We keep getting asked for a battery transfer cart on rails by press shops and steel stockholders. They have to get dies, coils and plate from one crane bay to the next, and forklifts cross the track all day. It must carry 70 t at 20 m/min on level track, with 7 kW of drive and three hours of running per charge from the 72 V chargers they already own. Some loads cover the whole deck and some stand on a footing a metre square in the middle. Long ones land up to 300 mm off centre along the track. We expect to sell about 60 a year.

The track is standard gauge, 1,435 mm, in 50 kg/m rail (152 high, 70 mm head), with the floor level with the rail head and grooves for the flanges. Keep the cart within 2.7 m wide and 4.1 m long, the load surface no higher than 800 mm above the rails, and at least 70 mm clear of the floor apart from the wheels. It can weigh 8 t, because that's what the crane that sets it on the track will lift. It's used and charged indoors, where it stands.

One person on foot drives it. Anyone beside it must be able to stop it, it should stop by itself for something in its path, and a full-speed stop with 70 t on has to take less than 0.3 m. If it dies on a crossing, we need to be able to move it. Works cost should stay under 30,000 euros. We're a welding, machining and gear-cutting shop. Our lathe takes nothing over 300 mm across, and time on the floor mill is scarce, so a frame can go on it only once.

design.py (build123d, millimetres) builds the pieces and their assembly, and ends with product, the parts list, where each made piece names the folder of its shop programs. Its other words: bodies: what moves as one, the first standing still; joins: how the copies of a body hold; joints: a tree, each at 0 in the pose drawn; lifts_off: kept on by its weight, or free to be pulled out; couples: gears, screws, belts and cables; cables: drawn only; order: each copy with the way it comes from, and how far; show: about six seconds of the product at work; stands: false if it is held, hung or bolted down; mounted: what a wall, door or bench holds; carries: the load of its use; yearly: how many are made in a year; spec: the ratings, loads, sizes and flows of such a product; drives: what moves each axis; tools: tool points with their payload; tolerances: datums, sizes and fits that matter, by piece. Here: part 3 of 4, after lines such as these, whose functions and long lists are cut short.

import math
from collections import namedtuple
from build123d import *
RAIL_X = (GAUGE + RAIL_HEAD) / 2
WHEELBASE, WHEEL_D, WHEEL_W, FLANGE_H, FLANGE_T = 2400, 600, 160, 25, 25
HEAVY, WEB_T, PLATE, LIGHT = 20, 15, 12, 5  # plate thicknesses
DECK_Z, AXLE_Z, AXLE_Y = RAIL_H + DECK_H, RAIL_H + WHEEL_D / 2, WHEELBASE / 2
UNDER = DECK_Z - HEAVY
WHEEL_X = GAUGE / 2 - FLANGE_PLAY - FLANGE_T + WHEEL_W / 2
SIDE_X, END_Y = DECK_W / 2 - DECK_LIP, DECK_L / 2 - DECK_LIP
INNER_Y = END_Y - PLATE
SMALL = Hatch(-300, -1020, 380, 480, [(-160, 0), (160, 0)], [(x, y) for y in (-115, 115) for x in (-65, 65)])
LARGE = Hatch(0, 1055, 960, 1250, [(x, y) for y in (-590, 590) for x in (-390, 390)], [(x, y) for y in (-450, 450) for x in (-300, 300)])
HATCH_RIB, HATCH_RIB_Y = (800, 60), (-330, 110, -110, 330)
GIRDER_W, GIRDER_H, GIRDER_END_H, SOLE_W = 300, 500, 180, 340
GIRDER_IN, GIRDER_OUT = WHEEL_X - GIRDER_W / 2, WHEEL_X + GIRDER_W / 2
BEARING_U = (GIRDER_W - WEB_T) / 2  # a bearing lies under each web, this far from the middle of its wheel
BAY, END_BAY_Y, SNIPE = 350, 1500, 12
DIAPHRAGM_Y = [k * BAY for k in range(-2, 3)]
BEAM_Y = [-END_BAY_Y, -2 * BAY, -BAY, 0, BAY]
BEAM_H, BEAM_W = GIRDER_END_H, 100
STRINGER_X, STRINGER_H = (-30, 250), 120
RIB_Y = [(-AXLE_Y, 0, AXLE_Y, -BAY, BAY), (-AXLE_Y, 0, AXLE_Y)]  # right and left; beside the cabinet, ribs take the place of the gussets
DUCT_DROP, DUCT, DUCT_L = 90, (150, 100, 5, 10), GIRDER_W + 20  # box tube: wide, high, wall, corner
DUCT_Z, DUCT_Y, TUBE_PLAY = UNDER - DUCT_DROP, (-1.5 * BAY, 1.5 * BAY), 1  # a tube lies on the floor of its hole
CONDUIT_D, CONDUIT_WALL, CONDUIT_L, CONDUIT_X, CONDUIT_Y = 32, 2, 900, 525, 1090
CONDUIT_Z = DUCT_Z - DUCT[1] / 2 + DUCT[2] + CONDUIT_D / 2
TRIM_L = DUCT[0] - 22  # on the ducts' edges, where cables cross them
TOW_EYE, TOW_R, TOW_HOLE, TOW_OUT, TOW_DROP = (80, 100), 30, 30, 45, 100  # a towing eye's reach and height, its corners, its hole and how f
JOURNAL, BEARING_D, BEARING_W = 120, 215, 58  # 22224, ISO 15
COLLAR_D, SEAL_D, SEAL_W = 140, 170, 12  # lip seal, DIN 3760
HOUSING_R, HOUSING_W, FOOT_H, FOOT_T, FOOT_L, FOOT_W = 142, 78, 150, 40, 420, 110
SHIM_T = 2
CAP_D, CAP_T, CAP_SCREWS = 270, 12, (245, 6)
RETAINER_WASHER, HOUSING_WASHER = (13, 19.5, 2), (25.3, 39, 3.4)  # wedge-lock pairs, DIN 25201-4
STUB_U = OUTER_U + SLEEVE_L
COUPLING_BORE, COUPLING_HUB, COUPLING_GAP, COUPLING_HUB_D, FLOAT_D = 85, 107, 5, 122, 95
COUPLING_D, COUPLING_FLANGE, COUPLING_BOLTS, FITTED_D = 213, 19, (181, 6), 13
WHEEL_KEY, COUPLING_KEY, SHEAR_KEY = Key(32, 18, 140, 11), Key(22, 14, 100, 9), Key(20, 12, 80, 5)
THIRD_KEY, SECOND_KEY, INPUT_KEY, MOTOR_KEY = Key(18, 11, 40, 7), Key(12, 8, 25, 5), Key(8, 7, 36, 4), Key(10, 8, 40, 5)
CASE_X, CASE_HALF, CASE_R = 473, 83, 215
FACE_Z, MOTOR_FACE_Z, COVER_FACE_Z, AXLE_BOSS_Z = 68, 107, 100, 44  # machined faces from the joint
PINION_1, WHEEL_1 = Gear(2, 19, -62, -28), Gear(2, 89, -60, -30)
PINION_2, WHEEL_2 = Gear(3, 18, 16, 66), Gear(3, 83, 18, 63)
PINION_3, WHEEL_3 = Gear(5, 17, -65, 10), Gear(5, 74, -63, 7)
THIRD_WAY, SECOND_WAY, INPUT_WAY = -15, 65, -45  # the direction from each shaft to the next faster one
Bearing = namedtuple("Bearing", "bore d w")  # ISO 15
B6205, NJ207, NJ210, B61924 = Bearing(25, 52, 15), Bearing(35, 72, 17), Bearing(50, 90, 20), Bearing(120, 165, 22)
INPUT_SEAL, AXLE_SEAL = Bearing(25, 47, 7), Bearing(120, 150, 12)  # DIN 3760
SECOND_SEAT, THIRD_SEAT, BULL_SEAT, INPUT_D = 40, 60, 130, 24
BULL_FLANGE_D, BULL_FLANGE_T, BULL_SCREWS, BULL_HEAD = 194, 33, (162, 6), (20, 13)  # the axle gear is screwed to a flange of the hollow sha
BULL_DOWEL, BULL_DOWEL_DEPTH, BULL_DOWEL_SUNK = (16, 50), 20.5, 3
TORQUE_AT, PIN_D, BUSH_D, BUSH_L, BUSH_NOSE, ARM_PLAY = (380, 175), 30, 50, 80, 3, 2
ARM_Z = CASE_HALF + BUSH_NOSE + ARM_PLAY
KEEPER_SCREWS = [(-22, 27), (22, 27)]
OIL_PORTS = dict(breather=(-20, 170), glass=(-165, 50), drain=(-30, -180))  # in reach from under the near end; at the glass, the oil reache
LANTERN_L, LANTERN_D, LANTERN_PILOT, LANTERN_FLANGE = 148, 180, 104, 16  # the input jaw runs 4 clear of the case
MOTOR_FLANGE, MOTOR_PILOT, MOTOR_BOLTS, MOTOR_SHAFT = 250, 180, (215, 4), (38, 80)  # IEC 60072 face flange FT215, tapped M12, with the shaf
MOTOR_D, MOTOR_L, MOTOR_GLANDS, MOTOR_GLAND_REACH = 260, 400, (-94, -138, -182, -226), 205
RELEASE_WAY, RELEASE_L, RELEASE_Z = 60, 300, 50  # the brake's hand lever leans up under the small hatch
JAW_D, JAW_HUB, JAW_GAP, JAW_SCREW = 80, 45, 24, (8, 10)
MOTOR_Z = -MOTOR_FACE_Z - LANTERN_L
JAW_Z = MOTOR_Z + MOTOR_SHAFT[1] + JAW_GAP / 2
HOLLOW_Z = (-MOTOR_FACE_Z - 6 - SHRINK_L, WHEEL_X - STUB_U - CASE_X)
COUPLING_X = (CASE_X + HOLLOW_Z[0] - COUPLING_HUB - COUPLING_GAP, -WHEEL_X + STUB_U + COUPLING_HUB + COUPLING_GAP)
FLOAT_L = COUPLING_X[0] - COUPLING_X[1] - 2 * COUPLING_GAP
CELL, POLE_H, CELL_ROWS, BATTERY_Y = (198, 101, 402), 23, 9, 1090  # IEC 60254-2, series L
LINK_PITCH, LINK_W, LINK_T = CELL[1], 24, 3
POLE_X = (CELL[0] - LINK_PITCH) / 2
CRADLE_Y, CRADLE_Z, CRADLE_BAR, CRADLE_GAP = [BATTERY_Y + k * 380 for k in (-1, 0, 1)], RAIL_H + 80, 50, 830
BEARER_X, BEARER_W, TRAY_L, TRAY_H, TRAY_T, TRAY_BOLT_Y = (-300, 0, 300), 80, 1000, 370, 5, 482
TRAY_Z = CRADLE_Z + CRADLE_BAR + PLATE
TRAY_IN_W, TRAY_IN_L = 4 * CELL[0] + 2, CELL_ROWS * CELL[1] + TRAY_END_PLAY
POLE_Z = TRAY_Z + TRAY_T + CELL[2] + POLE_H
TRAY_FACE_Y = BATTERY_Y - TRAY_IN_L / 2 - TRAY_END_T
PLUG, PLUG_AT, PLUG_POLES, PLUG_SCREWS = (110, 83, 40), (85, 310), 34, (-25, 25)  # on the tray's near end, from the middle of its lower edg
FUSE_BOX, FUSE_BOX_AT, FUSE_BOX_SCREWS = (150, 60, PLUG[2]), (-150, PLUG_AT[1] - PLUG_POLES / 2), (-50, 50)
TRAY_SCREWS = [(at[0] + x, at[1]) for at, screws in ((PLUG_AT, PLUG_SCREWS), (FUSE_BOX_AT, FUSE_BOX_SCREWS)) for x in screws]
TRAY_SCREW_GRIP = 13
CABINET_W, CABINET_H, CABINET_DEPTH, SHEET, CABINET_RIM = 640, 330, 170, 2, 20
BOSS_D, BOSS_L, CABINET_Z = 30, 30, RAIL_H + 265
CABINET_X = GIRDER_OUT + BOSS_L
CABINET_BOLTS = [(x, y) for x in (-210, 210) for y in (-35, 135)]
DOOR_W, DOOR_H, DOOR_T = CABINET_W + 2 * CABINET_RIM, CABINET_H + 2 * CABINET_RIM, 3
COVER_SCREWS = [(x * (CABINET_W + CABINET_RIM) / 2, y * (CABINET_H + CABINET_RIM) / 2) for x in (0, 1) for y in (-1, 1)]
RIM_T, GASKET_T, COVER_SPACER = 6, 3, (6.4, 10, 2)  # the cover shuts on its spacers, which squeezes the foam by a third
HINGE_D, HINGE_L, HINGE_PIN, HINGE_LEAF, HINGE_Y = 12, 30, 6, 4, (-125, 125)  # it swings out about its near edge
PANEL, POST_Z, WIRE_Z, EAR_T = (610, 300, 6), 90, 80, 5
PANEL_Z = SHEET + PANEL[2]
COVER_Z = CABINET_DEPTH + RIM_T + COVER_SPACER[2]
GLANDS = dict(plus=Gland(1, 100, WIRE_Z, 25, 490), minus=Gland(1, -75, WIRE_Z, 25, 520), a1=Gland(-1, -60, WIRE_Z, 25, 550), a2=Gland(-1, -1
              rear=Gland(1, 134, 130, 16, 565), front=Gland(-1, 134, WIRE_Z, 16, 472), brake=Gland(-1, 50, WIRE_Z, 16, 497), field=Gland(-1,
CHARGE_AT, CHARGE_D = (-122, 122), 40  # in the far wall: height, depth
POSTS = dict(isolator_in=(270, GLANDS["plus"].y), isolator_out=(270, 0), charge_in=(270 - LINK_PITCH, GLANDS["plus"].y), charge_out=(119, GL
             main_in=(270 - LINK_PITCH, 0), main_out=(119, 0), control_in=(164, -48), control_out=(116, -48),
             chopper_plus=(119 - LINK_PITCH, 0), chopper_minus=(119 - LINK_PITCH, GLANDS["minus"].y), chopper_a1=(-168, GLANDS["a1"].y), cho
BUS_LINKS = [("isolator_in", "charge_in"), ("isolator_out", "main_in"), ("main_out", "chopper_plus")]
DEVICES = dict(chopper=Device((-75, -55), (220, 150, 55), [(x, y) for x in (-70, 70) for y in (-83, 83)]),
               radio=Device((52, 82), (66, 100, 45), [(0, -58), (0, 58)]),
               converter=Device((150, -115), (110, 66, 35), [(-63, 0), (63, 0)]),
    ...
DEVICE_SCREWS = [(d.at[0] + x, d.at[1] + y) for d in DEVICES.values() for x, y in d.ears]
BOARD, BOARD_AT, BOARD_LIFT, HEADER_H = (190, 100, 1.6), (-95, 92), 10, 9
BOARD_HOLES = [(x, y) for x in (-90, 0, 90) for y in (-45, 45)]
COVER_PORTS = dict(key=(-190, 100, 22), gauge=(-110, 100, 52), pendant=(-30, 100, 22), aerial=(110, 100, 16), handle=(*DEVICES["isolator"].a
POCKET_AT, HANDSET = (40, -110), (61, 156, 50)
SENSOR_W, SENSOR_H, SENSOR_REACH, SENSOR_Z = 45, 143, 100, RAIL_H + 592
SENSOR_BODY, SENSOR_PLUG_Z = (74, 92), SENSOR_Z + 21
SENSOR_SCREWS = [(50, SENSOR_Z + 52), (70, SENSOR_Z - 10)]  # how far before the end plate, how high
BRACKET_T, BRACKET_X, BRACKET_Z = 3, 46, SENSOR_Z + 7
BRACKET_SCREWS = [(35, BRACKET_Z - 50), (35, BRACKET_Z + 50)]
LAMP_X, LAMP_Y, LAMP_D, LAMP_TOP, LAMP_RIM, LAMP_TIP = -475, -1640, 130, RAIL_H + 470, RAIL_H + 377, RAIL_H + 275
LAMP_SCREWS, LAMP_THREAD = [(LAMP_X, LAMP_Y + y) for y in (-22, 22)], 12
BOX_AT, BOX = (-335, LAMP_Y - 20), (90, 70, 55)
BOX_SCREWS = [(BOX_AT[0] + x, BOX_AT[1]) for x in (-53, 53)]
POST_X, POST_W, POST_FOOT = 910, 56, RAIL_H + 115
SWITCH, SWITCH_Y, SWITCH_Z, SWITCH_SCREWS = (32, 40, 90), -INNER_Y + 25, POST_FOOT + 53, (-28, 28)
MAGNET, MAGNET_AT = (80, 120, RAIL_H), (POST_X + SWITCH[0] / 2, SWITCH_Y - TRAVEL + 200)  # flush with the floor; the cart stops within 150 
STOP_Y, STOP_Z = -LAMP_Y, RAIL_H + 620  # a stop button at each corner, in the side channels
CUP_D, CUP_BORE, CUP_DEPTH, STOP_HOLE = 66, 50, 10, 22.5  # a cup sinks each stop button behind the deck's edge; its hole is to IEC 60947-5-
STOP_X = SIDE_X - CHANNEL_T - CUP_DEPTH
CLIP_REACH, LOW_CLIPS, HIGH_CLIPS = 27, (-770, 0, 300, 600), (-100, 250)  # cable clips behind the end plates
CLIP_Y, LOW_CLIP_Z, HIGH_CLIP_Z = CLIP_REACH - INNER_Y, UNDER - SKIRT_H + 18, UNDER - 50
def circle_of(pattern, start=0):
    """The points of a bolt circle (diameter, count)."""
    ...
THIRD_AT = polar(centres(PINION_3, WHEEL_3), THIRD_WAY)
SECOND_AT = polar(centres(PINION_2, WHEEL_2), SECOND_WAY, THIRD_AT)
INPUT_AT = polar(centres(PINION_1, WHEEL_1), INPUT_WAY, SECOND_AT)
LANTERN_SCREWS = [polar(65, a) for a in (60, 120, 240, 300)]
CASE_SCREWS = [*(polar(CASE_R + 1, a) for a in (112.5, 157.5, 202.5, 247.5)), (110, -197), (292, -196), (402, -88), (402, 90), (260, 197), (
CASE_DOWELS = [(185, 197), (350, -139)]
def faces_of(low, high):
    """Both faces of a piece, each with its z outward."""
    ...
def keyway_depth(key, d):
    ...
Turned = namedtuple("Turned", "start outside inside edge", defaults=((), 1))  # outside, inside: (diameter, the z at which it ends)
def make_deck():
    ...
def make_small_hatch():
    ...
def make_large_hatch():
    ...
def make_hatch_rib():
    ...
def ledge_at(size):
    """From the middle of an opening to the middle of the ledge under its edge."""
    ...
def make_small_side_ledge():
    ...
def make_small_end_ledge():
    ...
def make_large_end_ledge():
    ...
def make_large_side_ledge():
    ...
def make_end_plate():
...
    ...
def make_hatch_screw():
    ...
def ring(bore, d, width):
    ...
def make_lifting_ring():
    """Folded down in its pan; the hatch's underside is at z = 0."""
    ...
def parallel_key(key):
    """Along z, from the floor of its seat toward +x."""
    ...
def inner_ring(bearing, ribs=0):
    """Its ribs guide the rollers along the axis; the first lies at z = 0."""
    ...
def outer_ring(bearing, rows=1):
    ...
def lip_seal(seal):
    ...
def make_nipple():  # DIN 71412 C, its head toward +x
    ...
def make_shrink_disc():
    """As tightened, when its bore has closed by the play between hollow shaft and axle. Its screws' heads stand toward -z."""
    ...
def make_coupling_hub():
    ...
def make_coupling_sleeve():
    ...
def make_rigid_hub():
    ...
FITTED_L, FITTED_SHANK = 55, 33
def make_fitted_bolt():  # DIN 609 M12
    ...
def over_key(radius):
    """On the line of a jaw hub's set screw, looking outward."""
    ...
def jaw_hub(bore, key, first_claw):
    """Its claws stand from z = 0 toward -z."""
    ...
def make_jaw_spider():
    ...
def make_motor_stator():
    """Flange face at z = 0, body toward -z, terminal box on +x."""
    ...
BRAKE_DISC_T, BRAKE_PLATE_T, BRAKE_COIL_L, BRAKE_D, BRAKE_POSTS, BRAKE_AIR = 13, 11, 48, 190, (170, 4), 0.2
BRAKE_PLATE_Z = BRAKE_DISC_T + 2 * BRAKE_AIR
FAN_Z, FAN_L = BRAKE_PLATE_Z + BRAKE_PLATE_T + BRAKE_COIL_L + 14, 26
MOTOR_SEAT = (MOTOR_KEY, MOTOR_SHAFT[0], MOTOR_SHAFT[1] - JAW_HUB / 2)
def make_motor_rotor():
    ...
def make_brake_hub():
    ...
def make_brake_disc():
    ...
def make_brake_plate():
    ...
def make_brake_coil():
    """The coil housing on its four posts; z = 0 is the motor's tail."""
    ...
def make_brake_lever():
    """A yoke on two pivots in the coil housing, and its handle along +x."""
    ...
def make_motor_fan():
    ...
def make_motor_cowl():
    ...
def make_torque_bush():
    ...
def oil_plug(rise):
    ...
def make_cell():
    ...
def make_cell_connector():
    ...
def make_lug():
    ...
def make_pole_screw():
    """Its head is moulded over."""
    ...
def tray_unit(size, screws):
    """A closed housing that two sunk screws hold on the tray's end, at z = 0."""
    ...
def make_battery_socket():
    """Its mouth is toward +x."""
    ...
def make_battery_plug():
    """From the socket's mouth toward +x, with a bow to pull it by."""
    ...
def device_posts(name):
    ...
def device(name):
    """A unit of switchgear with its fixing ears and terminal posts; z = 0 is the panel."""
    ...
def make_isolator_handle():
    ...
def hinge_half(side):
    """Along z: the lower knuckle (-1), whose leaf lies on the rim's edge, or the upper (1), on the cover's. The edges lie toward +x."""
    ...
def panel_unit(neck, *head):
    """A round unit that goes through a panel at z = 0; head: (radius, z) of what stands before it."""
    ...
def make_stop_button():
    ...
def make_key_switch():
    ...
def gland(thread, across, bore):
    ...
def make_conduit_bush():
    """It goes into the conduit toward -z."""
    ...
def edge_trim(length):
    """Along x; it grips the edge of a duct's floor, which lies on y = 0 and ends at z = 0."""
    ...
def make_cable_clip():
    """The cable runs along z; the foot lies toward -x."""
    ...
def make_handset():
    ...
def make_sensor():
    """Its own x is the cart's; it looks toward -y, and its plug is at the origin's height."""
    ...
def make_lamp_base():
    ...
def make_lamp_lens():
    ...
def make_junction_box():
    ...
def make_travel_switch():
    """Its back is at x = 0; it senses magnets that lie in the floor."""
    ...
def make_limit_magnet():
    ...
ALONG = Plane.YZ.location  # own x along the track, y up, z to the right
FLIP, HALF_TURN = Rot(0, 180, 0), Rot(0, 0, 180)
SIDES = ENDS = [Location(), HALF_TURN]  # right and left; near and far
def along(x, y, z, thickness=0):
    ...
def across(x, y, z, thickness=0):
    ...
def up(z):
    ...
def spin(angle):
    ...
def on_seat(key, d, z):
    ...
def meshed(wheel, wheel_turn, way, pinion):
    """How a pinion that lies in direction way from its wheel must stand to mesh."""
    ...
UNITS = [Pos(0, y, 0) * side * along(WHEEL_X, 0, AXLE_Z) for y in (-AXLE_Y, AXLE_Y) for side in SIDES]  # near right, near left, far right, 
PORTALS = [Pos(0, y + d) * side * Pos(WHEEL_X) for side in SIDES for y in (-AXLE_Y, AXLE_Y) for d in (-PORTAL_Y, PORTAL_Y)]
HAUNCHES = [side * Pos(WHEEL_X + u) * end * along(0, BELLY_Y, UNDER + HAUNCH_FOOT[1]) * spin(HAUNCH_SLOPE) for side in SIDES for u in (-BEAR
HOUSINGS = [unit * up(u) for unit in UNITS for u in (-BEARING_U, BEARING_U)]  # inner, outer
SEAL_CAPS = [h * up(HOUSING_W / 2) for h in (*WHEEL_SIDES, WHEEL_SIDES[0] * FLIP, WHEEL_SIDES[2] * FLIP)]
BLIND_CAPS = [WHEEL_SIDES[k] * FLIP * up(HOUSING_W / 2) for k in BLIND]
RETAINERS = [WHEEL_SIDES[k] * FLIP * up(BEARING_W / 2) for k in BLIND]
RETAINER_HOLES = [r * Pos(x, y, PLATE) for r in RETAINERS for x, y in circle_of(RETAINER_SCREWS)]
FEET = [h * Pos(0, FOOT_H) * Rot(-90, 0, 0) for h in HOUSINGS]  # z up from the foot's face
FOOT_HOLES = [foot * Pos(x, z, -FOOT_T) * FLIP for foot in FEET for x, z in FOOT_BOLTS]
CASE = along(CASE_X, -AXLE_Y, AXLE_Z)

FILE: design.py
THIRD_TURN = meshed(WHEEL_3, 180, THIRD_WAY, PINION_3)
SECOND_TURN = meshed(WHEEL_2, THIRD_TURN, SECOND_WAY, PINION_2)
INPUT_TURN = meshed(WHEEL_1, SECOND_TURN, INPUT_WAY, PINION_1)
HOLLOW, THIRD, SECOND, INPUT = (CASE * Pos(*at) * spin(a) for at, a in (((0, 0), 180), (THIRD_AT, THIRD_TURN), (SECOND_AT, SECOND_TURN), (INPUT_AT, INPUT_TURN)))
MOTOR, ROTOR = CASE * Pos(*INPUT_AT, MOTOR_Z), INPUT * up(MOTOR_Z)
MOTOR_TAIL, ROTOR_TAIL = MOTOR * up(-MOTOR_L) * FLIP, ROTOR * up(-MOTOR_L) * FLIP
JAWS = [(INPUT * up(JAW_Z + JAW_GAP / 2), INPUT_D, INPUT_KEY), (INPUT * up(JAW_Z - JAW_GAP / 2) * Rot(180, 0, 0), MOTOR_SHAFT[0], MOTOR_KEY)]
TORQUE = CASE * Pos(*TORQUE_AT)
FLOATING = along(sum(COUPLING_X) / 2, -AXLE_Y, AXLE_Z)
# The floating shaft has one hinge at each end: a crowned half on the shaft, bolted to a rigid half on the axle.
RIGID_HUBS = [UNITS[0] * up(RIGHT_AXLE.start - COUPLING_GAP), UNITS[1] * up(LEFT_AXLE.start - COUPLING_GAP)]
COUPLINGS = [FLOATING * up(FLOAT_L / 2 + COUPLING_GAP) * Rot(180, 0, 0), FLOATING * up(-FLOAT_L / 2 - COUPLING_GAP)]
COUPLING_HOLES = [c * Pos(*at) for c in COUPLINGS for at in circle_of(COUPLING_BOLTS)]
HATCHES = [Pos(h.x, h.y, UNDER) for h in (SMALL, LARGE)]
BATTERY, TRAY_FACE = Pos(0, BATTERY_Y, TRAY_Z), across(0, TRAY_FACE_Y, TRAY_Z + TRAY_T)
ROW_Y = [BATTERY_Y + (k - (CELL_ROWS - 1) / 2) * CELL[1] for k in range(CELL_ROWS)]
CELL_X = [(k - 1.5) * CELL[0] for k in range(4)]
# The cells in series: down the two left columns and back up the two right ones, so that both ends lie at the front, plus on the left.
STRING = [(x, y, way) for columns, rows in ((CELL_X[:2], ROW_Y), (CELL_X[2:], ROW_Y[::-1])) for k, y in enumerate(rows) for way in [-1 if k % 2 else 1] for x in columns[::way]]
POLES = [(x + end * way * POLE_X, y) for x, y, way in STRING for end in (-1, 1)]
CABINET_AT = along(CABINET_X, 0, CABINET_Z)
COVER = CABINET_AT * up(COVER_Z + DOOR_T)
HINGES = [CABINET_AT * Pos(-DOOR_W / 2 - HINGE_LEAF - HINGE_D / 2, y, COVER_Z) * Rot(-90, 0, 0) for y in HINGE_Y]
POWER_GLANDS, SIGNAL_GLANDS = ([CABINET_AT * Pos(g.end * CABINET_W / 2, g.y, g.z) * Rot(0, 90 * g.end, 0) for g in GLANDS.values() if g.thread == size] for size in (25, 16))
CHARGE = CABINET_AT * Pos(CABINET_W / 2, *CHARGE_AT) * Rot(0, 90, 0)
BOARD_PLACE = CABINET_AT * Pos(*BOARD_AT, PANEL_Z + BOARD_LIFT)
STOPS = [side * along(STOP_X, end * STOP_Y, STOP_Z) for side in SIDES for end in (-1, 1)]
CONDUITS = [across(CONDUIT_X, end * CONDUIT_Y, CONDUIT_Z) for end in (-1, 1)]
CLIPS = [*(end * along(x, CLIP_Y, LOW_CLIP_Z) for end in ENDS for x in LOW_CLIPS), *(along(x, CLIP_Y, HIGH_CLIP_Z) for x in HIGH_CLIPS)]
FACE = Pos(0, -END_Y, 0)  # the outside of the near end plate
SWITCH_AT = Pos(POST_X, SWITCH_Y, SWITCH_Z)
SHELF_Z = LAMP_TOP + LIGHT


def duct_edge(y, way):
    """On the floor's edge at the outer (1) or inner (-1) mouth of a duct in the right girder."""
    return along(WHEEL_X + way * DUCT_L / 2, y, DUCT_Z - DUCT[1] / 2) * Rot(0, 90 - 90 * way, 0)


def toward_end(housing):
    """A turn that points x at the nearer end of the cart."""
    return spin(0 if Plane(housing).x_dir.Y * housing.position.Y > 0 else 180)


def bridging(a, b, z):
    return Pos((a[0] + b[0]) / 2, (a[1] + b[1]) / 2, z) * spin(math.degrees(math.atan2(b[1] - a[1], b[0] - a[0])))


def seated(at, face, offset=0):
    """Both bearings of a reducer shaft, each from its inner face outward: the motor's side, then the cover's."""
    return [CASE * Pos(*at, -FACE_Z - offset) * FLIP, CASE * Pos(*at, face + offset)]


if __name__ == "__main__":
    B22224 = Bearing(JOURNAL, BEARING_D, BEARING_W)
    bolt_m10x30 = hex_bolt(10, 30)
    screw_m5x10, gland_m16 = socket_screw(5, 10, 8.5, 5, 4), gland(16, 19, 10)

    def copies(piece, places):
        return [place * piece for place in places]

    assembly = Compound(children=[
        *copies(make_rail(), [Pos(RAIL_X), Pos(-RAIL_X)]),  # Rail
        *copies(make_limit_magnet(), [end * Pos(*MAGNET_AT) for end in ENDS]),  # Limit magnet
        up(UNDER) * make_deck(),  # Deck-1
        across(0, -INNER_Y, UNDER) * make_end_plate(),  # End plate-1
        HALF_TURN * across(0, -INNER_Y, UNDER) * make_vented_end_plate(),  # Vented end plate-1
        *copies(make_side_channel(), [side * Plane((SIDE_X, 0, CHANNEL_Z), (0, 1, 0), (-1, 0, 0)).location for side in SIDES]),  # Side channel
        *copies(make_button_cup(), [s * up(CUP_DEPTH) * FLIP for s in STOPS]),  # Button cup
        *copies(make_cable_clip(), CLIPS),  # Cable clip
        *copies(make_girder_top(), [side * Pos(WHEEL_X, 0, UNDER - HEAVY) for side in SIDES]),  # Girder top
        *copies(make_girder_sole(), [side * Pos(WHEEL_X, 0, UNDER - GIRDER_H) for side in SIDES]),  # Girder sole
        *copies(make_girder_web(), [side * along(WHEEL_X + u, 0, UNDER, WEB_T) for side in SIDES for u in (-BEARING_U, BEARING_U)]),  # Girder web
        *copies(make_diaphragm(), [side * across(WHEEL_X, y, UNDER, PLATE) for side in SIDES for y in DIAPHRAGM_Y]),  # Diaphragm
        *copies(make_end_diaphragm(), [side * across(WHEEL_X, y, UNDER, PLATE) for side in SIDES for y in (-END_BAY_Y, END_BAY_Y)]),  # End diaphragm
        *copies(make_duct(), [side * along(WHEEL_X, y, DUCT_Z) for side in SIDES for y in DUCT_Y]),  # Duct
        *copies(make_bearing_pad(), [foot * up(SHIM_T) * FLIP for foot in FEET]),  # Bearing pad
        *copies(make_haunch_flange(), HAUNCHES),  # Haunch flange
        *copies(make_wheel_portal(), [portal * across(0, 0, UNDER, WEB_T) for portal in PORTALS]),  # Wheel portal
        *copies(make_pad_bracket(), [portal * side * across(GIRDER_W / 2, 0, UNDER, WEB_T) for portal in PORTALS for side in SIDES[::-1]]),  # Pad bracket
        *copies(make_cabinet_boss(), [CABINET_AT * Pos(x, y, -BOSS_L) for x, y in CABINET_BOLTS]),  # Cabinet boss
        *copies(make_beam_web(), [across(0, y, UNDER, PLATE) for y in BEAM_Y]),  # Beam web
        *copies(make_beam_flange(), [Pos(0, y, UNDER - drop) * spin(90) for y in BEAM_Y for drop in (PLATE, BEAM_H)]),  # Beam flange
        *copies(make_stringer(), [along(x, sum(BEAM_Y[:2]) / 2, UNDER, PLATE) for x in STRINGER_X]),  # Stringer
        *copies(make_rib(), [side * across(GIRDER_OUT, y, UNDER, WEB_T) for side, ys in zip(SIDES, RIB_Y) for y in ys]),  # Rib
        *copies(make_gusset(), [HALF_TURN * across(GIRDER_OUT, y, UNDER, WEB_T) for y in (-BAY, BAY)]),  # Gusset
        *copies(make_lifting_hook(), [side * across(GIRDER_OUT, y, UNDER, HEAVY) for side in SIDES for y in (-2 * BAY, 2 * BAY)]),  # Lifting hook
        *copies(make_small_side_ledge(), [HATCHES[0] * spin(a) * Pos(ledge_at(SMALL.w), 0, -HEAVY) for a in (0, 180)]),  # Small side ledge
        *copies(make_small_end_ledge(), [HATCHES[0] * spin(a) * Pos(ledge_at(SMALL.l), 0, -HEAVY) for a in (90, 270)]),  # Small end ledge
        *copies(make_large_side_ledge(), [HATCHES[1] * spin(a) * Pos(ledge_at(LARGE.w), 0, -HEAVY) for a in (0, 180)]),  # Large side ledge
        *copies(make_large_end_ledge(), [HATCHES[1] * spin(a) * Pos(ledge_at(LARGE.l), 0, -HEAVY) for a in (90, 270)]),  # Large end ledge
        *copies(make_cradle(), [across(0, y, UNDER, WEB_T) for y in CRADLE_Y]),  # Cradle
        *copies(make_bearer(), [BATTERY * Pos(x, 0, -PLATE) for x in BEARER_X]),  # Bearer
        *copies(make_conduit(), CONDUITS),  # Conduit

        *copies(make_conduit_bush(), [conduit * end for conduit in CONDUITS for end in faces_of(-CONDUIT_L / 2, CONDUIT_L / 2)]),  # Conduit bush
        *copies(edge_trim(TRIM_L), [duct_edge(y, way) for y in DUCT_Y for way in (1, -1)]),  # Edge trim
        *copies(make_torque_arm(), [TORQUE * up(z) for z in (-ARM_Z - WEB_T, ARM_Z)]),  # Torque arm
        *copies(make_lamp_shelf(), [end * Pos(LAMP_X, LAMP_Y, LAMP_TOP) for end in ENDS]),  # Lamp shelf
        *copies(make_switch_post(), [end * Pos(POST_X, POST_W - INNER_Y, POST_FOOT) * HALF_TURN for end in ENDS]),  # Switch post
        *copies(make_towing_eye(), [end * FACE * Pos(side * (WHEEL_X - BEARING_U) + HEAVY / 2, 0, UNDER - TOW_DROP) * HALF_TURN * ALONG for end in ENDS for side in (-1, 1)]),  # Towing eye
        HATCHES[0] * make_small_hatch(),  # Small hatch-1
        HATCHES[1] * make_large_hatch(),  # Large hatch-1
        *copies(make_hatch_rib(), [HATCHES[1] * across(0, y, 0, PLATE) for y in HATCH_RIB_Y]),  # Hatch rib
        *copies(make_lifting_ring(), [place * Pos(x, y) * spin(math.degrees(math.atan2(y, x))) for place, h in zip(HATCHES, (SMALL, LARGE)) for x, y in h.rings]),  # Lifting ring
        *copies(make_hatch_screw(), [place * Pos(x, y, HEAVY) for place, h in zip(HATCHES, (SMALL, LARGE)) for x, y in h.screws]),  # Hatch screw
        *copies(make_wheel(), UNITS),  # Wheel
        UNITS[0] * make_right_axle(),  # Right axle-1
        UNITS[1] * make_left_axle(),  # Left axle-1
        *copies(make_idle_axle(), UNITS[2:]),  # Idle axle
        *copies(parallel_key(WHEEL_KEY), [unit * on_seat(*IDLE_SEATS[0]) for unit in UNITS]),  # Wheel key
        *copies(make_axle_sleeve(), [*(unit * up(WHEEL_W / 2) for unit in UNITS), *(unit * up(-STUB_U) for unit in UNITS[:2])]),  # Axle sleeve
        *copies(make_bearing_housing(), HOUSINGS),  # Bearing housing
        *copies(inner_ring(B22224), [h * up(-BEARING_W / 2) for h in HOUSINGS]),  # Wheel bearing inner
        *copies(outer_ring(B22224, 2), [h * up(-BEARING_W / 2) for h in HOUSINGS]),  # Wheel bearing outer
        *copies(make_seal_cap(), SEAL_CAPS),  # Seal cap
        *copies(lip_seal(Bearing(COLLAR_D, SEAL_D, SEAL_W)), [cap * up(SEAL_Z) for cap in SEAL_CAPS]),  # Wheel seal
        *copies(make_blind_cap(), BLIND_CAPS),  # Blind cap
        *copies(bolt_m10x30, [cap * Pos(x, y, CAP_T) for cap in (*SEAL_CAPS, *BLIND_CAPS) for x, y in circle_of(CAP_SCREWS)]),  # Cap screw
        *copies(make_axle_retainer(), RETAINERS),  # Axle retainer
        *copies(ring(*RETAINER_WASHER), RETAINER_HOLES),  # Retainer washer
        *copies(hex_bolt(12, 30), [hole * up(RETAINER_WASHER[2]) for hole in RETAINER_HOLES]),  # Retainer screw
        *copies(make_nipple(), [h * Pos(0, NIPPLE_SEAT - HOUSING_R) * Rot(90, 0, 0) * toward_end(h) for h in HOUSINGS]),  # Grease nipple
        *copies(parallel_key(SHEAR_KEY), [h * Pos(0, FOOT_H - SHEAR_KEY.sunk) * spin(90) for h in HOUSINGS]),  # Shear key
        *copies(make_shim(), FEET),  # Shim
        *copies(ring(*HOUSING_WASHER), FOOT_HOLES),  # Housing washer
        *copies(hex_bolt(24, 80), [hole * up(HOUSING_WASHER[2]) for hole in FOOT_HOLES]),  # Housing bolt
        CASE * make_gear_case(),  # Gear case-1
        CASE * make_gear_cover(),  # Gear cover-1
        *copies(shaft(Turned(0, [(10, 30)])), [CASE * Pos(x, y, -15) for x, y in CASE_DOWELS]),  # Case dowel
        *copies(socket_screw(10, 90, 16, 10, 8), [CASE * Pos(x, y, -CASE_HEAD_Z) * FLIP for x, y in CASE_SCREWS]),  # Case screw
        CASE * Pos(*OIL_PORTS["breather"], PLUG_SEAT - CASE_HALF) * FLIP * oil_plug(22),  # Breather-1
        CASE * Pos(*OIL_PORTS["glass"], PLUG_SEAT - CASE_HALF) * FLIP * oil_plug(9),  # Sight glass-1
        CASE * Pos(*OIL_PORTS["drain"], PLUG_SEAT - CASE_HALF) * FLIP * oil_plug(7),  # Drain plug-1
        HOLLOW * make_hollow_shaft(),  # Hollow shaft-1
        HOLLOW * make_axle_gear(),  # Axle gear-1
        *copies(shaft(Turned(0, [BULL_DOWEL])), [HOLLOW * Pos(*at, FLANGE_Z - BULL_DOWEL_SUNK - BULL_DOWEL[1]) for at in BULL_DOWEL_AT]),  # Gear dowel
        *copies(socket_screw(12, 80, 18, 12, 10), [HOLLOW * Pos(*at, WHEEL_3.z0 + BULL_HEAD[1]) * FLIP for at in BULL_SCREW_AT]),  # Gear screw
        HOLLOW * up(HOLLOW_Z[0]) * make_shrink_disc(),  # Shrink disc-1
        THIRD * make_third_pinion(),  # Third pinion-1
        THIRD * make_second_gear(),  # Second gear-1
        THIRD * make_third_spacer(),  # Third spacer-1
        THIRD * on_seat(*THIRD_SEATS[0]) * parallel_key(THIRD_KEY),  # Second gear key-1
        SECOND * make_second_pinion(),  # Second pinion-1
        SECOND * make_first_gear(),  # First gear-1
        SECOND * make_second_spacer(),  # Second spacer-1
        SECOND * on_seat(*SECOND_SEATS[0]) * parallel_key(SECOND_KEY),  # First gear key-1
        INPUT * make_input_pinion(),  # Input pinion-1
        INPUT * on_seat(*INPUT_SEATS[0]) * parallel_key(INPUT_KEY),  # Input key-1
        *copies(inner_ring(B61924, 2), seated((0, 0), AXLE_BOSS_Z)),  # Hollow bearing inner
        *copies(outer_ring(B61924), seated((0, 0), AXLE_BOSS_Z)),  # Hollow bearing outer
        *copies(inner_ring(NJ210, 1), seated(THIRD_AT, FACE_Z)),  # Third bearing inner
        *copies(outer_ring(NJ210), seated(THIRD_AT, FACE_Z)),  # Third bearing outer
        *copies(inner_ring(NJ207, 1), seated(SECOND_AT, FACE_Z)),  # Second bearing inner
        *copies(outer_ring(NJ207), seated(SECOND_AT, FACE_Z)),  # Second bearing outer
        *copies(ring(B6205.bore, 33.6, B6205.w), seated(INPUT_AT, FACE_Z)),  # Input bearing inner
        *copies(ring(34.2, B6205.d, B6205.w), seated(INPUT_AT, FACE_Z)),  # Input bearing outer
        *copies(lip_seal(AXLE_SEAL), seated((0, 0), AXLE_BOSS_Z, B61924.w + 1)),  # Hollow seal
        seated(INPUT_AT, FACE_Z, B6205.w + 1)[0] * lip_seal(INPUT_SEAL),  # Input seal-1
        *copies(make_torque_bush(), [TORQUE * way * up(CASE_HALF) for way in (FLIP, Location())]),  # Torque bush
        TORQUE * make_torque_pin(),  # Torque pin-1
        TORQUE * up(PIN_SHOULDER - LIGHT) * make_pin_keeper(),  # Pin keeper-1
        *copies(hex_bolt(8, 20), [TORQUE * Pos(x, y, PIN_SHOULDER - LIGHT) * FLIP for x, y in KEEPER_SCREWS]),  # Keeper screw
        FLOATING * make_floating_shaft(),  # Floating shaft-1
        *copies(parallel_key(COUPLING_KEY), [UNITS[0] * on_seat(*RIGHT_SEATS[1]), UNITS[1] * on_seat(*LEFT_SEATS[1]), *(FLOATING * on_seat(*s) for s in FLOATING_SEATS)]),  # Coupling key
        *copies(make_rigid_hub(), RIGID_HUBS),  # Rigid hub
        *copies(make_coupling_hub(), COUPLINGS),  # Coupling hub
        *copies(make_coupling_sleeve(), COUPLINGS),  # Coupling sleeve
        *copies(make_fitted_bolt(), [hole * up(COUPLING_FLANGE) for hole in COUPLING_HOLES]),  # Coupling bolt
        *copies(nylon_nut(12, 3.6), [hole * up(-COUPLING_FLANGE) * FLIP for hole in COUPLING_HOLES]),  # Coupling nut
        MOTOR * make_lantern(),  # Lantern-1
        *copies(socket_screw(10, 30, 16, 10, 8), [MOTOR * Pos(x, y, LANTERN_L - LANTERN_FLANGE) * FLIP for x, y in LANTERN_SCREWS]),  # Lantern screw
        *copies(hex_bolt(12, 30), [MOTOR * Pos(x, y, LANTERN_FLANGE) for x, y in circle_of(MOTOR_BOLTS, 45)]),  # Motor bolt
        JAWS[0][0] * jaw_hub(INPUT_D, INPUT_KEY, 0),  # Input jaw-1
        INPUT * up(JAW_Z) * make_jaw_spider(),  # Jaw spider-1
        JAWS[1][0] * jaw_hub(MOTOR_SHAFT[0], MOTOR_KEY, 45),  # Motor jaw-1
        *copies(set_screw(*JAW_SCREW), [hub * over_key(d / 2 - key.sunk + key.h + JAW_SCREW[1]) for hub, d, key in JAWS]),  # Jaw screw
        ROTOR * on_seat(*MOTOR_SEAT) * parallel_key(MOTOR_KEY),  # Motor key-1
        MOTOR * make_motor_stator(),  # Motor stator-1
        ROTOR * make_motor_rotor(),  # Motor rotor-1
        ROTOR_TAIL * make_brake_hub(),  # Brake hub-1
        ROTOR_TAIL * up(BRAKE_AIR) * make_brake_disc(),  # Brake disc-1
        MOTOR_TAIL * up(BRAKE_PLATE_Z) * make_brake_plate(),  # Brake plate-1
        MOTOR_TAIL * make_brake_coil(),  # Brake coil-1
        MOTOR_TAIL * up(RELEASE_Z) * spin(RELEASE_WAY) * make_brake_lever(),  # Brake lever-1
        ROTOR_TAIL * up(FAN_Z) * make_motor_fan(),  # Motor fan-1
        MOTOR_TAIL * make_motor_cowl(),  # Motor cowl-1
        BATTERY * make_battery_tray(),  # Battery tray-1
        *copies(make_tray_end(), [BATTERY * end * across(0, -TRAY_IN_L / 2, TRAY_T) for end in ENDS]),  # Tray end
        *copies(hex_bolt(12, 20), [BATTERY * Pos(x, y, TRAY_T) for _, x, y, _ in TRAY.holes]),  # Tray bolt
        *copies(make_cell(), [Pos(x, y, TRAY_Z + TRAY_T) * spin(90 - 90 * way) for x, y, way in STRING]),  # Cell
        *copies(make_cell_connector(), [bridging(a, b, POLE_Z) for a, b in zip(POLES[1:-1:2], POLES[2::2])]),  # Cell connector
        *copies(make_lug(), [Pos(*POLES[k], POLE_Z) for k in (0, -1)]),  # Cable lug
        *copies(make_pole_screw(), [Pos(x, y, POLE_Z + LINK_T) for x, y in POLES]),  # Pole bolt
        TRAY_FACE * Pos(*FUSE_BOX_AT) * tray_unit(FUSE_BOX, FUSE_BOX_SCREWS),  # Main fuse-1
        TRAY_FACE * Pos(*PLUG_AT) * make_battery_socket(),  # Battery socket-1
        TRAY_FACE * Pos(PLUG_AT[0] + PLUG[0] / 2, PLUG_AT[1], PLUG[2] / 2) * make_battery_plug(),  # Battery plug-1
        *copies(socket_screw(6, 20, 10, 6, 5), [TRAY_FACE * Pos(*at, TRAY_SCREW_GRIP) for at in TRAY_SCREWS]),  # Tray end screw
        *copies(make_link(), [CABINET_AT * bridging(POSTS[a], POSTS[b], POST_Z) for a, b in BUS_LINKS]),  # Link
        *copies(hex_bolt(10, 20), [CABINET_AT * Pos(*POSTS[p], POST_Z + LINK_T) for pair in BUS_LINKS for p in pair]),  # Link bolt
        CABINET_AT * make_cabinet(),  # Cabinet-1
        CABINET_AT * up(CABINET_DEPTH) * make_cabinet_rim(),  # Cabinet rim-1
        CABINET_AT * up(CABINET_DEPTH + RIM_T) * make_cabinet_gasket(),  # Cabinet gasket-1
        *copies(ring(*COVER_SPACER), [CABINET_AT * Pos(x, y, CABINET_DEPTH + RIM_T) for x, y in COVER_SCREWS]),  # Cover spacer
        CABINET_AT * up(COVER_Z) * make_cabinet_cover(),  # Cabinet cover-1
        *copies(hinge_half(-1), HINGES),  # Rim knuckle
        *copies(hinge_half(1), HINGES),  # Cover knuckle
        *copies(shaft(Turned(0, [(HINGE_PIN, 2 * HINGE_L)], edge=0.6)), [h * up(-HINGE_L) for h in HINGES]),  # Hinge pin
        *copies(socket_screw(6, 12, 10, 6, 5), [COVER * Pos(x, y) for x, y in COVER_SCREWS]),  # Cover screw
        CABINET_AT * up(SHEET) * make_mounting_panel(),  # Mounting panel-1
        *copies(bolt_m10x30, [CABINET_AT * Pos(x, y, PANEL_Z) for x, y in CABINET_BOLTS]),  # Cabinet bolt
        CABINET_AT * Pos(*DEVICES["chopper"].at, PANEL_Z) * device("chopper"),  # Motor controller-1
        CABINET_AT * Pos(*DEVICES["radio"].at, PANEL_Z) * device("radio"),  # Radio receiver-1
        CABINET_AT * Pos(*DEVICES["converter"].at, PANEL_Z) * device("converter"),  # Converter-1
        CABINET_AT * Pos(*DEVICES["main"].at, PANEL_Z) * device("main"),  # Main contactor-1
        CABINET_AT * Pos(*DEVICES["charge"].at, PANEL_Z) * device("charge"),  # Charge fuse-1
        CABINET_AT * Pos(*DEVICES["control"].at, PANEL_Z) * device("control"),  # Control fuse-1
        CABINET_AT * Pos(*DEVICES["isolator"].at, PANEL_Z) * device("isolator"),  # Isolator-1
        COVER * Pos(*COVER_PORTS["handle"][:2]) * make_isolator_handle(),  # Isolator handle-1
        *copies(screw_m5x10, [CABINET_AT * Pos(x, y, PANEL_Z + EAR_T) for x, y in DEVICE_SCREWS]),  # Device screw
        BOARD_PLACE * make_relay_board(),  # Relay board-1
        *copies(ring(3.2, 6, BOARD_LIFT), [BOARD_PLACE * Pos(x, y, -BOARD_LIFT) for x, y in BOARD_HOLES]),  # Board spacer
        *copies(socket_screw(3, 16, 5.5, 3, 2.5), [BOARD_PLACE * Pos(x, y, BOARD[2]) for x, y in BOARD_HOLES]),  # Board screw
        *copies(gland(25, 30, 15), POWER_GLANDS),  # Power gland
        *copies(hex_nut(25, 30, 5), [g * up(-SHEET) * FLIP for g in POWER_GLANDS]),  # Power gland nut
        *copies(gland_m16, [*SIGNAL_GLANDS, *(end * place for end in ENDS for place in (Pos(0, -INNER_Y, SENSOR_PLUG_Z) * Rot(-90, 0, 0), SWITCH_AT * Pos(SWITCH[0] / 2, 0, SWITCH[2] / 2)))]),  # Signal gland
        *copies(hex_nut(16, 19, 5), [*(g * up(-SHEET) * FLIP for g in SIGNAL_GLANDS), COVER * Pos(*COVER_PORTS["aerial"][:2], -DOOR_T) * FLIP]),  # Signal gland nut
        COVER * Pos(*COVER_PORTS["key"][:2]) * make_key_switch(),  # Key switch-1
        COVER * Pos(*COVER_PORTS["gauge"][:2]) * panel_unit(52, (29, 0), (28, 5), (24, 5), (24, 3), (0, 3)),  # Charge gauge-1
        COVER * Pos(*COVER_PORTS["pendant"][:2]) * panel_unit(22, (15, 0), (15, 3), (12, 3), (12, 16), (9, 16), (9, 4), (0, 4)),  # Pendant socket-1
        CHARGE * panel_unit(CHARGE_D, (28, 0), (28, 4), (23, 4), (23, 22), (25, 22), (25, 30), (0, 30)),  # Charging socket-1
        COVER * Pos(*COVER_PORTS["aerial"][:2]) * panel_unit(16, (23, 0), (23, 10), (16, 16), (0, 16)),  # Aerial-1
        *copies(make_stop_button(), STOPS),  # Stop button
        *copies(hex_nut(22, 27, 6), [*(COVER * Pos(*COVER_PORTS[n][:2], -DOOR_T) * FLIP for n in ("key", "pendant", "handle")), *(s * up(-LIGHT) * FLIP for s in STOPS)]),  # Panel nut
        COVER * Pos(*COVER_PORTS["gauge"][:2], -DOOR_T) * FLIP * hex_nut(52, 60, 8),  # Gauge nut-1
        CHARGE * up(-SHEET) * FLIP * hex_nut(CHARGE_D, 46, 7),  # Socket nut-1
        COVER * Pos(*POCKET_AT, POCKET.flanges[0][3]) * FLIP * make_handset_pocket(),  # Handset pocket-1
        COVER * Pos(POCKET_AT[0], POCKET_AT[1] - POCKET.h / 2 - SHEET + HANDSET[1] / 2) * make_handset(),  # Handset-1
        *copies(make_sensor_bracket(), [end * FACE * across(BRACKET_MID, 0, BRACKET_Z) for end in ENDS]),  # Sensor bracket
        *copies(socket_screw(6, 12, 10, 6, 5), [end * FACE * across(x, -BRACKET_T, z) for end in ENDS for x, z in BRACKET_SCREWS]),  # Bracket screw
        *copies(make_sensor(), [end * FACE * up(SENSOR_PLUG_Z) for end in ENDS]),  # Obstacle sensor
        *copies(make_sensor_hood(), [end * FACE * Pos(SENSOR_W / 2, -HOOD_Y, SENSOR_Z) * HALF_TURN * ALONG for end in ENDS]),  # Sensor hood
        *copies(socket_screw(4, 55, 7, 4, 3), [end * FACE * Pos(-SENSOR_W / 2 - BRACKET_T, -y, z) * HALF_TURN * ALONG for end in ENDS for y, z in SENSOR_SCREWS]),  # Sensor screw
        *copies(nylon_nut(4, 1.8), [end * FACE * along(SENSOR_W / 2, -y, z) for end in ENDS for y, z in SENSOR_SCREWS]),  # Sensor nut
        *copies(make_lamp_base(), [end * Pos(LAMP_X, LAMP_Y, LAMP_TOP) for end in ENDS]),  # Lamp base
        *copies(make_lamp_lens(), [end * Pos(LAMP_X, LAMP_Y, LAMP_RIM) for end in ENDS]),  # Lamp lens
        *copies(socket_screw(5, 16, 8.5, 5, 4), [end * Pos(x, y, SHELF_Z) for end in ENDS for x, y in LAMP_SCREWS]),  # Lamp screw
        *copies(make_junction_box(), [end * Pos(*BOX_AT, SHELF_Z) for end in ENDS]),  # Junction box
        *copies(screw_m5x10, [end * Pos(x, y, SHELF_Z + EAR_T) for end in ENDS for x, y in BOX_SCREWS]),  # Box screw
        *copies(make_travel_switch(), [end * SWITCH_AT for end in ENDS]),  # Travel switch
        *copies(socket_screw(5, 35, 8.5, 5, 4), [end * SWITCH_AT * along(SWITCH[0] - 2, 0, z) for end in ENDS for z in SWITCH_SCREWS]),  # Switch screw
    ])


# ================================================================ the product
YELLOW, DARK, OILED, ZINC = "#d9a514 paint", "#2e302d paint", "steel", "zinc steel"
S235, CRMO, CASE_STEEL = "mild steel S235", "alloy steel 42CrMo4", "case-hardening steel 16MnCr5"


def made(material, finish, *names):
    return {name: {"folder": name.lower().replace(" ", "_"), "material": material, "finish": finish} for name in names}


def bought(what, finish, material, grams, *threads):
    return {"bought": what, "finish": finish, "material": material, "grams": grams, **({"threads": list(threads)} if threads else {})}


def thread(male, d, pitch, start, end):
    return {"male": male, "d": d, "pitch": pitch, "from": list(start), "to": list(end)}


def key_unit(key):
    return bought(f"parallel key DIN 6885 A {key.w}x{key.h}x{key.l}", "steel", "steel C45", round(key.w * key.h * (key.l - 0.21 * key.w) * 0.00785))


def bearing_unit(name, what, grams):
    return {f"{name} inner": bought(what, "steel", "bearing steel 100Cr6", round(0.3 * grams)), f"{name} outer": bought(what, "steel", "bearing steel 100Cr6", round(0.7 * grams))}


def switchgear(name, what, finish, grams, *threads):
    bolted, top = [post for pair in BUS_LINKS for post in pair], POST_Z - PANEL_Z
    return bought(what, finish, "PBT-GF30 V0", grams, *threads, *(thread(False, 10, 1.5, (*at, top), (*at, top - 21)) for post, at in device_posts(name).items() if post in bolted))


def panel_part(what, finish, grams, neck):
    return bought(what, finish, "PA6-GF30 V0", grams, thread(True, neck, 1.5, (0, 0, 0), (0, 0, -20)))


def jaw_unit(bore, key, grams):
    ends = [over_key(radius).position for radius in (JAW_D / 2, keyway_depth(key, bore))]
    return bought(f"jaw coupling hub size 38, bore {bore}", "blackened steel", "cast iron", grams, thread(False, JAW_SCREW[0], 1.25, *ends))


def lock_nut(d, height, grams):
    return bought(f"lock nut M{d}x1.5", "black plastic", "PA6", grams, thread(False, d, 1.5, (0, 0, 0), (0, 0, height)))


BRAKE_MOTOR = "separately excited DC traction motor 72 V 7 kW 115 A 1000 rpm, face flange FT215, with fan and spring-applied brake 120 N m 24 V 55 W with locking hand release"
GEAR_COUPLING = "crowned gear coupling, flexible half, bore 85, 7500 N m rated, 15000 peak"
LAMP = "warning lamp with sounder 24 V 6 W"
PLUG_THREAD = thread(True, 16, 1.5, (0, 0, 0), (0, 0, -10))
PIECES = {
    **made(S235, YELLOW, "Deck", "End plate", "Vented end plate", "Side channel", "Girder top", "Girder sole", "Girder web", "Diaphragm", "End diaphragm", "Duct", "Bearing pad", "Cabinet boss",
           "Beam web", "Beam flange", "Stringer", "Rib", "Gusset", "Lifting hook", "Small side ledge", "Small end ledge", "Large side ledge", "Large end ledge", "Cradle", "Bearer",
           "Conduit", "Torque arm", "Lamp shelf", "Switch post", "Small hatch", "Large hatch", "Hatch rib", "Button cup",
           "Haunch flange", "Wheel portal", "Pad bracket", "Towing eye"),  # Q235-B
    **made(CRMO, OILED, "Right axle", "Left axle", "Idle axle", "Floating shaft", "Hollow shaft"),
    **made("steel C45", OILED, "Axle sleeve", "Second spacer", "Third spacer"),
    **made(CRMO, ZINC, "Torque pin"),
    **made("ductile iron", DARK, "Bearing housing"),  # QT400
    **made(S235, DARK, "Seal cap", "Blind cap", "Battery tray", "Tray end"),
    **made(S235, OILED, "Axle retainer"),
    **made(S235, ZINC, "Shim", "Pin keeper", "Mounting panel"),
    **made("cast iron", YELLOW, "Gear case", "Gear cover", "Lantern"),
    **made(CASE_STEEL, OILED, "Input pinion", "Second pinion", "Third pinion", "First gear", "Second gear", "Axle gear"),
    **made("copper", "tin", "Link"),
    **made("steel DC01", "#c4c7c4 paint", "Cabinet", "Cabinet cover", "Handset pocket"),
    **made(S235, "#c4c7c4 paint", "Cabinet rim"),
    **made("foam", "black rubber", "Cabinet gasket"),  # closed-cell EPDM, self-adhesive
    **made("FR4", "green", "Relay board"),
    **made("steel DC01", "#c8281e paint", "Sensor hood"),
    **made("steel DC01", "#3d5566 paint", "Sensor bracket"),
    "Rail": bought("rail 50 kg/m GB/T 2585, 6.25 m", "#77756a paint", "steel", 322000),
    "Limit magnet": bought("floor magnet for a bistable travel switch, potted in its cast-in box", "#77756a paint", "steel", 5000),
    "Wheel": bought("crane wheel JB/T 6392, one flange, 600 x 160, ZG55, tread 320 to 380 HB to 20 deep, 245 kN, bore 130 H7 with keyway", DARK, "cast steel", 210000),
    "Lifting ring": bought("weld-in lifting ring 500 kg, folding flush into its pan", YELLOW, "steel", 860),
    "Hatch screw": {"bought": "ISO10642 M12x40"},
    **{name: key_unit(key) for name, key in (("Wheel key", WHEEL_KEY), ("Shear key", SHEAR_KEY), ("Coupling key", COUPLING_KEY),
                                             ("Second gear key", THIRD_KEY), ("First gear key", SECOND_KEY), ("Input key", INPUT_KEY), ("Motor key", MOTOR_KEY))},
    **bearing_unit("Wheel bearing", "spherical roller bearing 22224 W33, 120x215x58", 8700),
    **bearing_unit("Hollow bearing", "deep groove bearing 61924, 120x165x22", 1200),
    **bearing_unit("Third bearing", "cylindrical roller bearing NJ210, 50x90x20", 500),
    **bearing_unit("Second bearing", "cylindrical roller bearing NJ207, 35x72x17", 310),
    "Input bearing inner": {"bought": "BEARING 6205"}, "Input bearing outer": {"bought": "BEARING 6205"},
    "Wheel seal": bought("radial shaft seal DIN 3760 AS 140x170x12", "black rubber", "rubber NBR", 130),
    "Hollow seal": bought("radial shaft seal DIN 3760 AS 120x150x12", "black rubber", "rubber NBR", 110),
    "Input seal": bought("radial shaft seal DIN 3760 AS 25x47x7", "black rubber", "rubber NBR", 13),
    "Grease nipple": bought("grease nipple DIN 71412 C M8x1, 90 degrees", ZINC, "steel", 12, thread(True, 8, 1, (0, 0, 0), (0, 0, -6))),
    "Cap screw": {"bought": "ISO4017 M10x30"}, "Retainer screw": {"bought": "ISO4017 M12x30"},

    "Retainer washer": bought("wedge-lock washer pair M12", ZINC, "steel", 2), "Housing washer": bought("wedge-lock washer pair M24", ZINC, "steel", 16),
    "Housing bolt": {"bought": "ISO4017 M24x80"},
    "Case dowel": {"bought": "ISO2338 10x30"}, "Case screw": {"bought": "ISO4762 M10x90"}, "Keeper screw": {"bought": "ISO4017 M8x20"},
    "Breather": bought("oil filler plug with breather M16x1.5", "brass", "brass", 55, PLUG_THREAD),
    "Sight glass": bought("oil sight glass M16x1.5", "aluminium", "aluminium", 12, PLUG_THREAD),
    "Drain plug": bought("magnetic drain plug M16x1.5", ZINC, "steel", 35, PLUG_THREAD),
    "Torque bush": bought("rubber-metal bush 30x50x80, 20 kN radial", "black rubber", "steel", 420),
    "Gear dowel": {"bought": "ISO2338 16x50"}, "Gear screw": {"bought": "ISO4762 M12x80"},
    "Shrink disc": bought("shrink disc 120x197x53 with its clamp screws, 16500 N m on a 95 shaft", "blackened steel", CRMO, 7400),
    "Coupling hub": bought(GEAR_COUPLING, "blackened steel", "steel C45", 5000), "Coupling sleeve": bought(GEAR_COUPLING, "blackened steel", "steel C45", 4900),
    "Rigid hub": bought("gear coupling, rigid half, bore 85, 7500 N m rated, 15000 peak", "blackened steel", "steel C45", 8600),
    "Coupling bolt": bought("fitted bolt DIN 609 M12x55, 10.9", "blackened steel", "steel", 70, thread(True, 12, 1.75, (0, 0, -FITTED_SHANK), (0, 0, -FITTED_L))),
    "Coupling nut": {"bought": "ISO7040 M12"},
    "Lantern screw": {"bought": "ISO4762 M10x30"}, "Motor bolt": {"bought": "ISO4017 M12x30"},
    "Input jaw": jaw_unit(INPUT_D, INPUT_KEY, 1650), "Motor jaw": jaw_unit(MOTOR_SHAFT[0], MOTOR_KEY, 1400), "Jaw screw": {"bought": "ISO4026 M8x10"},
    "Jaw spider": bought("jaw coupling spider size 38, 98 Shore A, 325 N m", "#c0281e plastic", "TPU", 60),
    "Motor stator": bought(BRAKE_MOTOR, "#35586e paint", "steel", 68000, *(thread(False, 12, 1.75, (*at, 0), (*at, -20)) for at in circle_of(MOTOR_BOLTS, 45))),
    "Motor rotor": bought(BRAKE_MOTOR, "copper", "steel", 28000),
    "Brake hub": bought(BRAKE_MOTOR, "blackened steel", "steel", 400), "Brake disc": bought(BRAKE_MOTOR, "#4a382c plastic", "bakelite", 450),
    "Brake plate": bought(BRAKE_MOTOR, "steel", "steel", 2000), "Brake coil": bought(BRAKE_MOTOR, ZINC, "steel", 8500),
    "Motor fan": bought(BRAKE_MOTOR, "black plastic", "PP", 150), "Motor cowl": bought(BRAKE_MOTOR, "#35586e paint", "steel", 1700),
    "Brake lever": bought(BRAKE_MOTOR, "#c0281e paint", "steel", 700),
    "Tray bolt": {"bought": "ISO4017 M12x20"}, "Link bolt": {"bought": "ISO4017 M10x20"}, "Tray end screw": {"bought": "ISO4762 M6x20"},
    "Pole bolt": bought("insulated battery pole screw M10x20", "black plastic", "steel", 24, thread(True, 10, 1.5, (0, 0, 0), (0, 0, -20))),
    "Cell connector": bought("fully insulated flexible cell connector 50 mm2, 101 between centres", "black plastic", "copper", 95),
    "Cell": bought("valve-regulated lead-acid traction cell 2 V 400 Ah, 198 x 101 x 425", "#d8d6cc plastic", "PP", 23000,
                   *(thread(False, 10, 1.5, (x, 0, CELL[2] + POLE_H), (x, 0, CELL[2] + POLE_H - 21)) for x in (-POLE_X, POLE_X))),
    "Cable lug": bought("fully insulated battery end terminal 50 mm2 M10", "black plastic", "copper", 50),
    "Main fuse": bought("battery fuse 250 A 80 V DC in a closed holder", "#c0281e plastic", "PBT-GF30 V0", 350),
    "Battery socket": bought("battery connector DIN 43589, socket half, 80 V 250 A on 50 mm2, finger-proof", "black plastic", "PA6-GF30 V0", 380),
    "Battery plug": bought("battery connector DIN 43589, plug half with handle, 80 V 250 A on 50 mm2", "black plastic", "PA6-GF30 V0", 400),
    "Rim knuckle": bought("weld-on hinge knuckle 12x30, bore 6", "#c4c7c4 paint", "steel", 25), "Cover knuckle": bought("weld-on hinge knuckle 12x30, bore 6.2", "#c4c7c4 paint", "steel", 22),
    "Hinge pin": {"bought": "ISO2338 6x60"},
    "Cover screw": {"bought": "ISO4762 M6x12"}, "Cabinet bolt": {"bought": "ISO4017 M10x30"}, "Device screw": {"bought": "ISO4762 M5x10"},
    "Motor controller": switchgear("chopper", "four-quadrant controller for a separately excited motor, 72 V 275 A, with speed regulation, regenerative braking, precharge, "
                                              "enable input, return-to-off interlock, brake output and undervoltage cut-off", "black paint", 3200),
    "Radio receiver": switchgear("radio", "radio remote receiver 24 V 3 W with pendant input, speed output, start and direction relays, and twin stop relays 6 A", "#e0a018 plastic", 300),
    "Converter": switchgear("converter", "DC-DC converter 72 V to 24 V 240 W", "aluminium", 450),
    "Main contactor": switchgear("main", "main contactor 80 V 250 A, coil 24 V 15 W", "black plastic", 900),
    "Charge fuse": switchgear("charge", "fuse 63 A 125 V DC in its holder", "#e4e0d4 plastic", 160),
    "Control fuse": switchgear("control", "fuse 10 A 125 V DC in its holder", "#e4e0d4 plastic", 70),
    "Isolator": switchgear("isolator", "battery isolator switch 96 V 250 A", "black plastic", 600),
    "Isolator handle": panel_part("door-coupling isolator handle for a 12 mm square, IP65", "#c0281e plastic", 70, 22),
    "Cover spacer": bought("spacer washer 6.4x10x2", ZINC, "steel", 1),
    "Board spacer": bought("spacer 3.2x6x10", "white plastic", "PA6", 1), "Board screw": {"bought": "ISO4762 M3x16"},
    "Power gland": bought("cable gland M25x1.5", "black plastic", "PA6", 22, thread(True, 25, 1.5, (0, 0, 0), (0, 0, -8))),
    "Signal gland": {"bought": "GLAND M16", "finish": "black plastic"},
    "Power gland nut": lock_nut(25, 5, 3), "Signal gland nut": lock_nut(16, 5, 1), "Panel nut": lock_nut(22, 6, 2), "Gauge nut": lock_nut(52, 8, 9), "Socket nut": lock_nut(40, 7, 5),
    "Key switch": panel_part("key switch 22 mm 24 V 6 A", "chrome", 60, 22),
    "Charge gauge": panel_part("battery charge gauge 72 V, 52 mm", "black plastic", 70, 52),
    "Pendant socket": panel_part("keyed pendant socket, 7 poles 24 V", "nickel", 35, 22),
    "Charging socket": panel_part("keyed charging socket 100 V 63 A with cap, and a pilot contact 24 V 6 A that the plug opens", "#2a5fa8 plastic", 140, 40),
    "Aerial": panel_part("puck aerial 433 MHz with coaxial lead", "black plastic", 45, 16),
    "Stop button": panel_part("emergency stop button 22 mm, normally closed, 24 V 6 A", "#c0281e plastic", 60, 22),
    "Handset": bought("radio handset, six buttons and a latching stop button", "#e0a018 plastic", "PA6-GF30", 260),
    "Conduit bush": bought("push-in end bush for 32 mm conduit", "black rubber", "rubber EPDM", 4),
    "Edge trim": bought(f"edge trim for 5 mm, {TRIM_L} long", "black rubber", "rubber EPDM", 12),
    "Cable clip": bought("weld-on cable clip for 14 mm", YELLOW, "steel", 25),
    "Bracket screw": {"bought": "ISO4762 M6x12"}, "Sensor screw": {"bought": "ISO4762 M4x55"}, "Sensor nut": {"bought": "ISO10511 M4"},
    "Obstacle sensor": bought("laser distance sensor 0.3 to 3 m, 24 V 2 W, relay output", "black plastic", "PC", 380),
    "Lamp base": bought(LAMP, "#9aa5a0 plastic", "ABS", 450, *(thread(False, 5, 0.8, (0, y - LAMP_Y, 0), (0, y - LAMP_Y, -LAMP_THREAD)) for _, y in LAMP_SCREWS)),
    "Lamp lens": bought(LAMP, "#8f1a1e plastic", "PC", 140),
    "Lamp screw": {"bought": "ISO4762 M5x16"}, "Box screw": {"bought": "ISO4762 M5x10"}, "Switch screw": {"bought": "ISO4762 M5x35"},
    "Junction box": bought("junction box IP65 with terminals and six glands", "light grey plastic", "ABS V0", 180),
    "Travel switch": bought("bistable magnetic travel limit switch 24 V 2 A, 150 mm range", "#1f5fa0 paint", "zinc", 260,
                            thread(False, 16, 1.5, (SWITCH[0] / 2, 0, SWITCH[2] / 2), (SWITCH[0] / 2, 0, SWITCH[2] / 2 - 10))),
}

# ---------------------------------------------------------------- order of assembly
RIGHT, LEFT, FAR, NEAR, ABOVE, BELOW = (1, 0, 0), (-1, 0, 0), (0, 1, 0), (0, -1, 0), (0, 0, 1), (0, 0, -1)
DOWN_AND_OUT, PAST_MOTOR = (0, 0, -700), (0, 350, 0)


def some(name, first, last=None):
    return [f"{name}-{k}" for k in range(first, (last or first) + 1)]


def put(names, way=None, travel=0):
    return {"put": [names] if isinstance(names, str) else names, **({"from": list(way), "travel": travel} if way else {})}


def thread_in(names, *path):
    """By several straight moves, given from its place outward."""
    return {"put": [names] if isinstance(names, str) else names, "path": [list(move) for move in path]}


def group(name, *steps):
    return {"group": name, "steps": list(steps)}


def rings(name, k):
    return [f"{name} inner-{k}", f"{name} outer-{k}"]


def bearing_steps(name):
    return [put(rings(name, 1), LEFT, 120), put(rings(name, 2), RIGHT, 80)]


def key_way(place):
    return [round(v, 4) for v in Plane(place).x_dir]


def girder_steps(k):
    out = (RIGHT, LEFT)[k - 1]
    return [group(f"girder {k}", put(f"Girder top-{k}"), put(f"Girder web-{2 * k - 1}", BELOW, 50),
                  put(some("Diaphragm", 5 * k - 4, 5 * k) + some("End diaphragm", 2 * k - 1, 2 * k) + some("Wheel portal", 4 * k - 3, 4 * k), out, 300), put(f"Girder web-{2 * k}", out, 50),
                  put(some("Duct", 2 * k - 1, 2 * k), out, 350), put(f"Girder sole-{k}", BELOW, 50),
                  put([f"Bearing pad-{j}" for j in (2 * k - 1, 2 * k, 2 * k + 3, 2 * k + 4)], BELOW, 380), put(some("Haunch flange", 4 * k - 3, 4 * k), BELOW, 380),
                  *(put(some("Pad bracket", 8 * k - 7, 8 * k)[n::2], way, 80) for n, way in enumerate(((LEFT, RIGHT)[k - 1], out))),
                  *([put(some("Cabinet boss", 1, 4), out, 50)] if k == 1 else [])),
            put(f"@girder {k}", out, 650)]


def beam_group(k):
    return group(f"beam {k}", put(f"Beam web-{k}"), put(f"Beam flange-{2 * k - 1}", ABOVE, 30), put(f"Beam flange-{2 * k}", BELOW, 30))
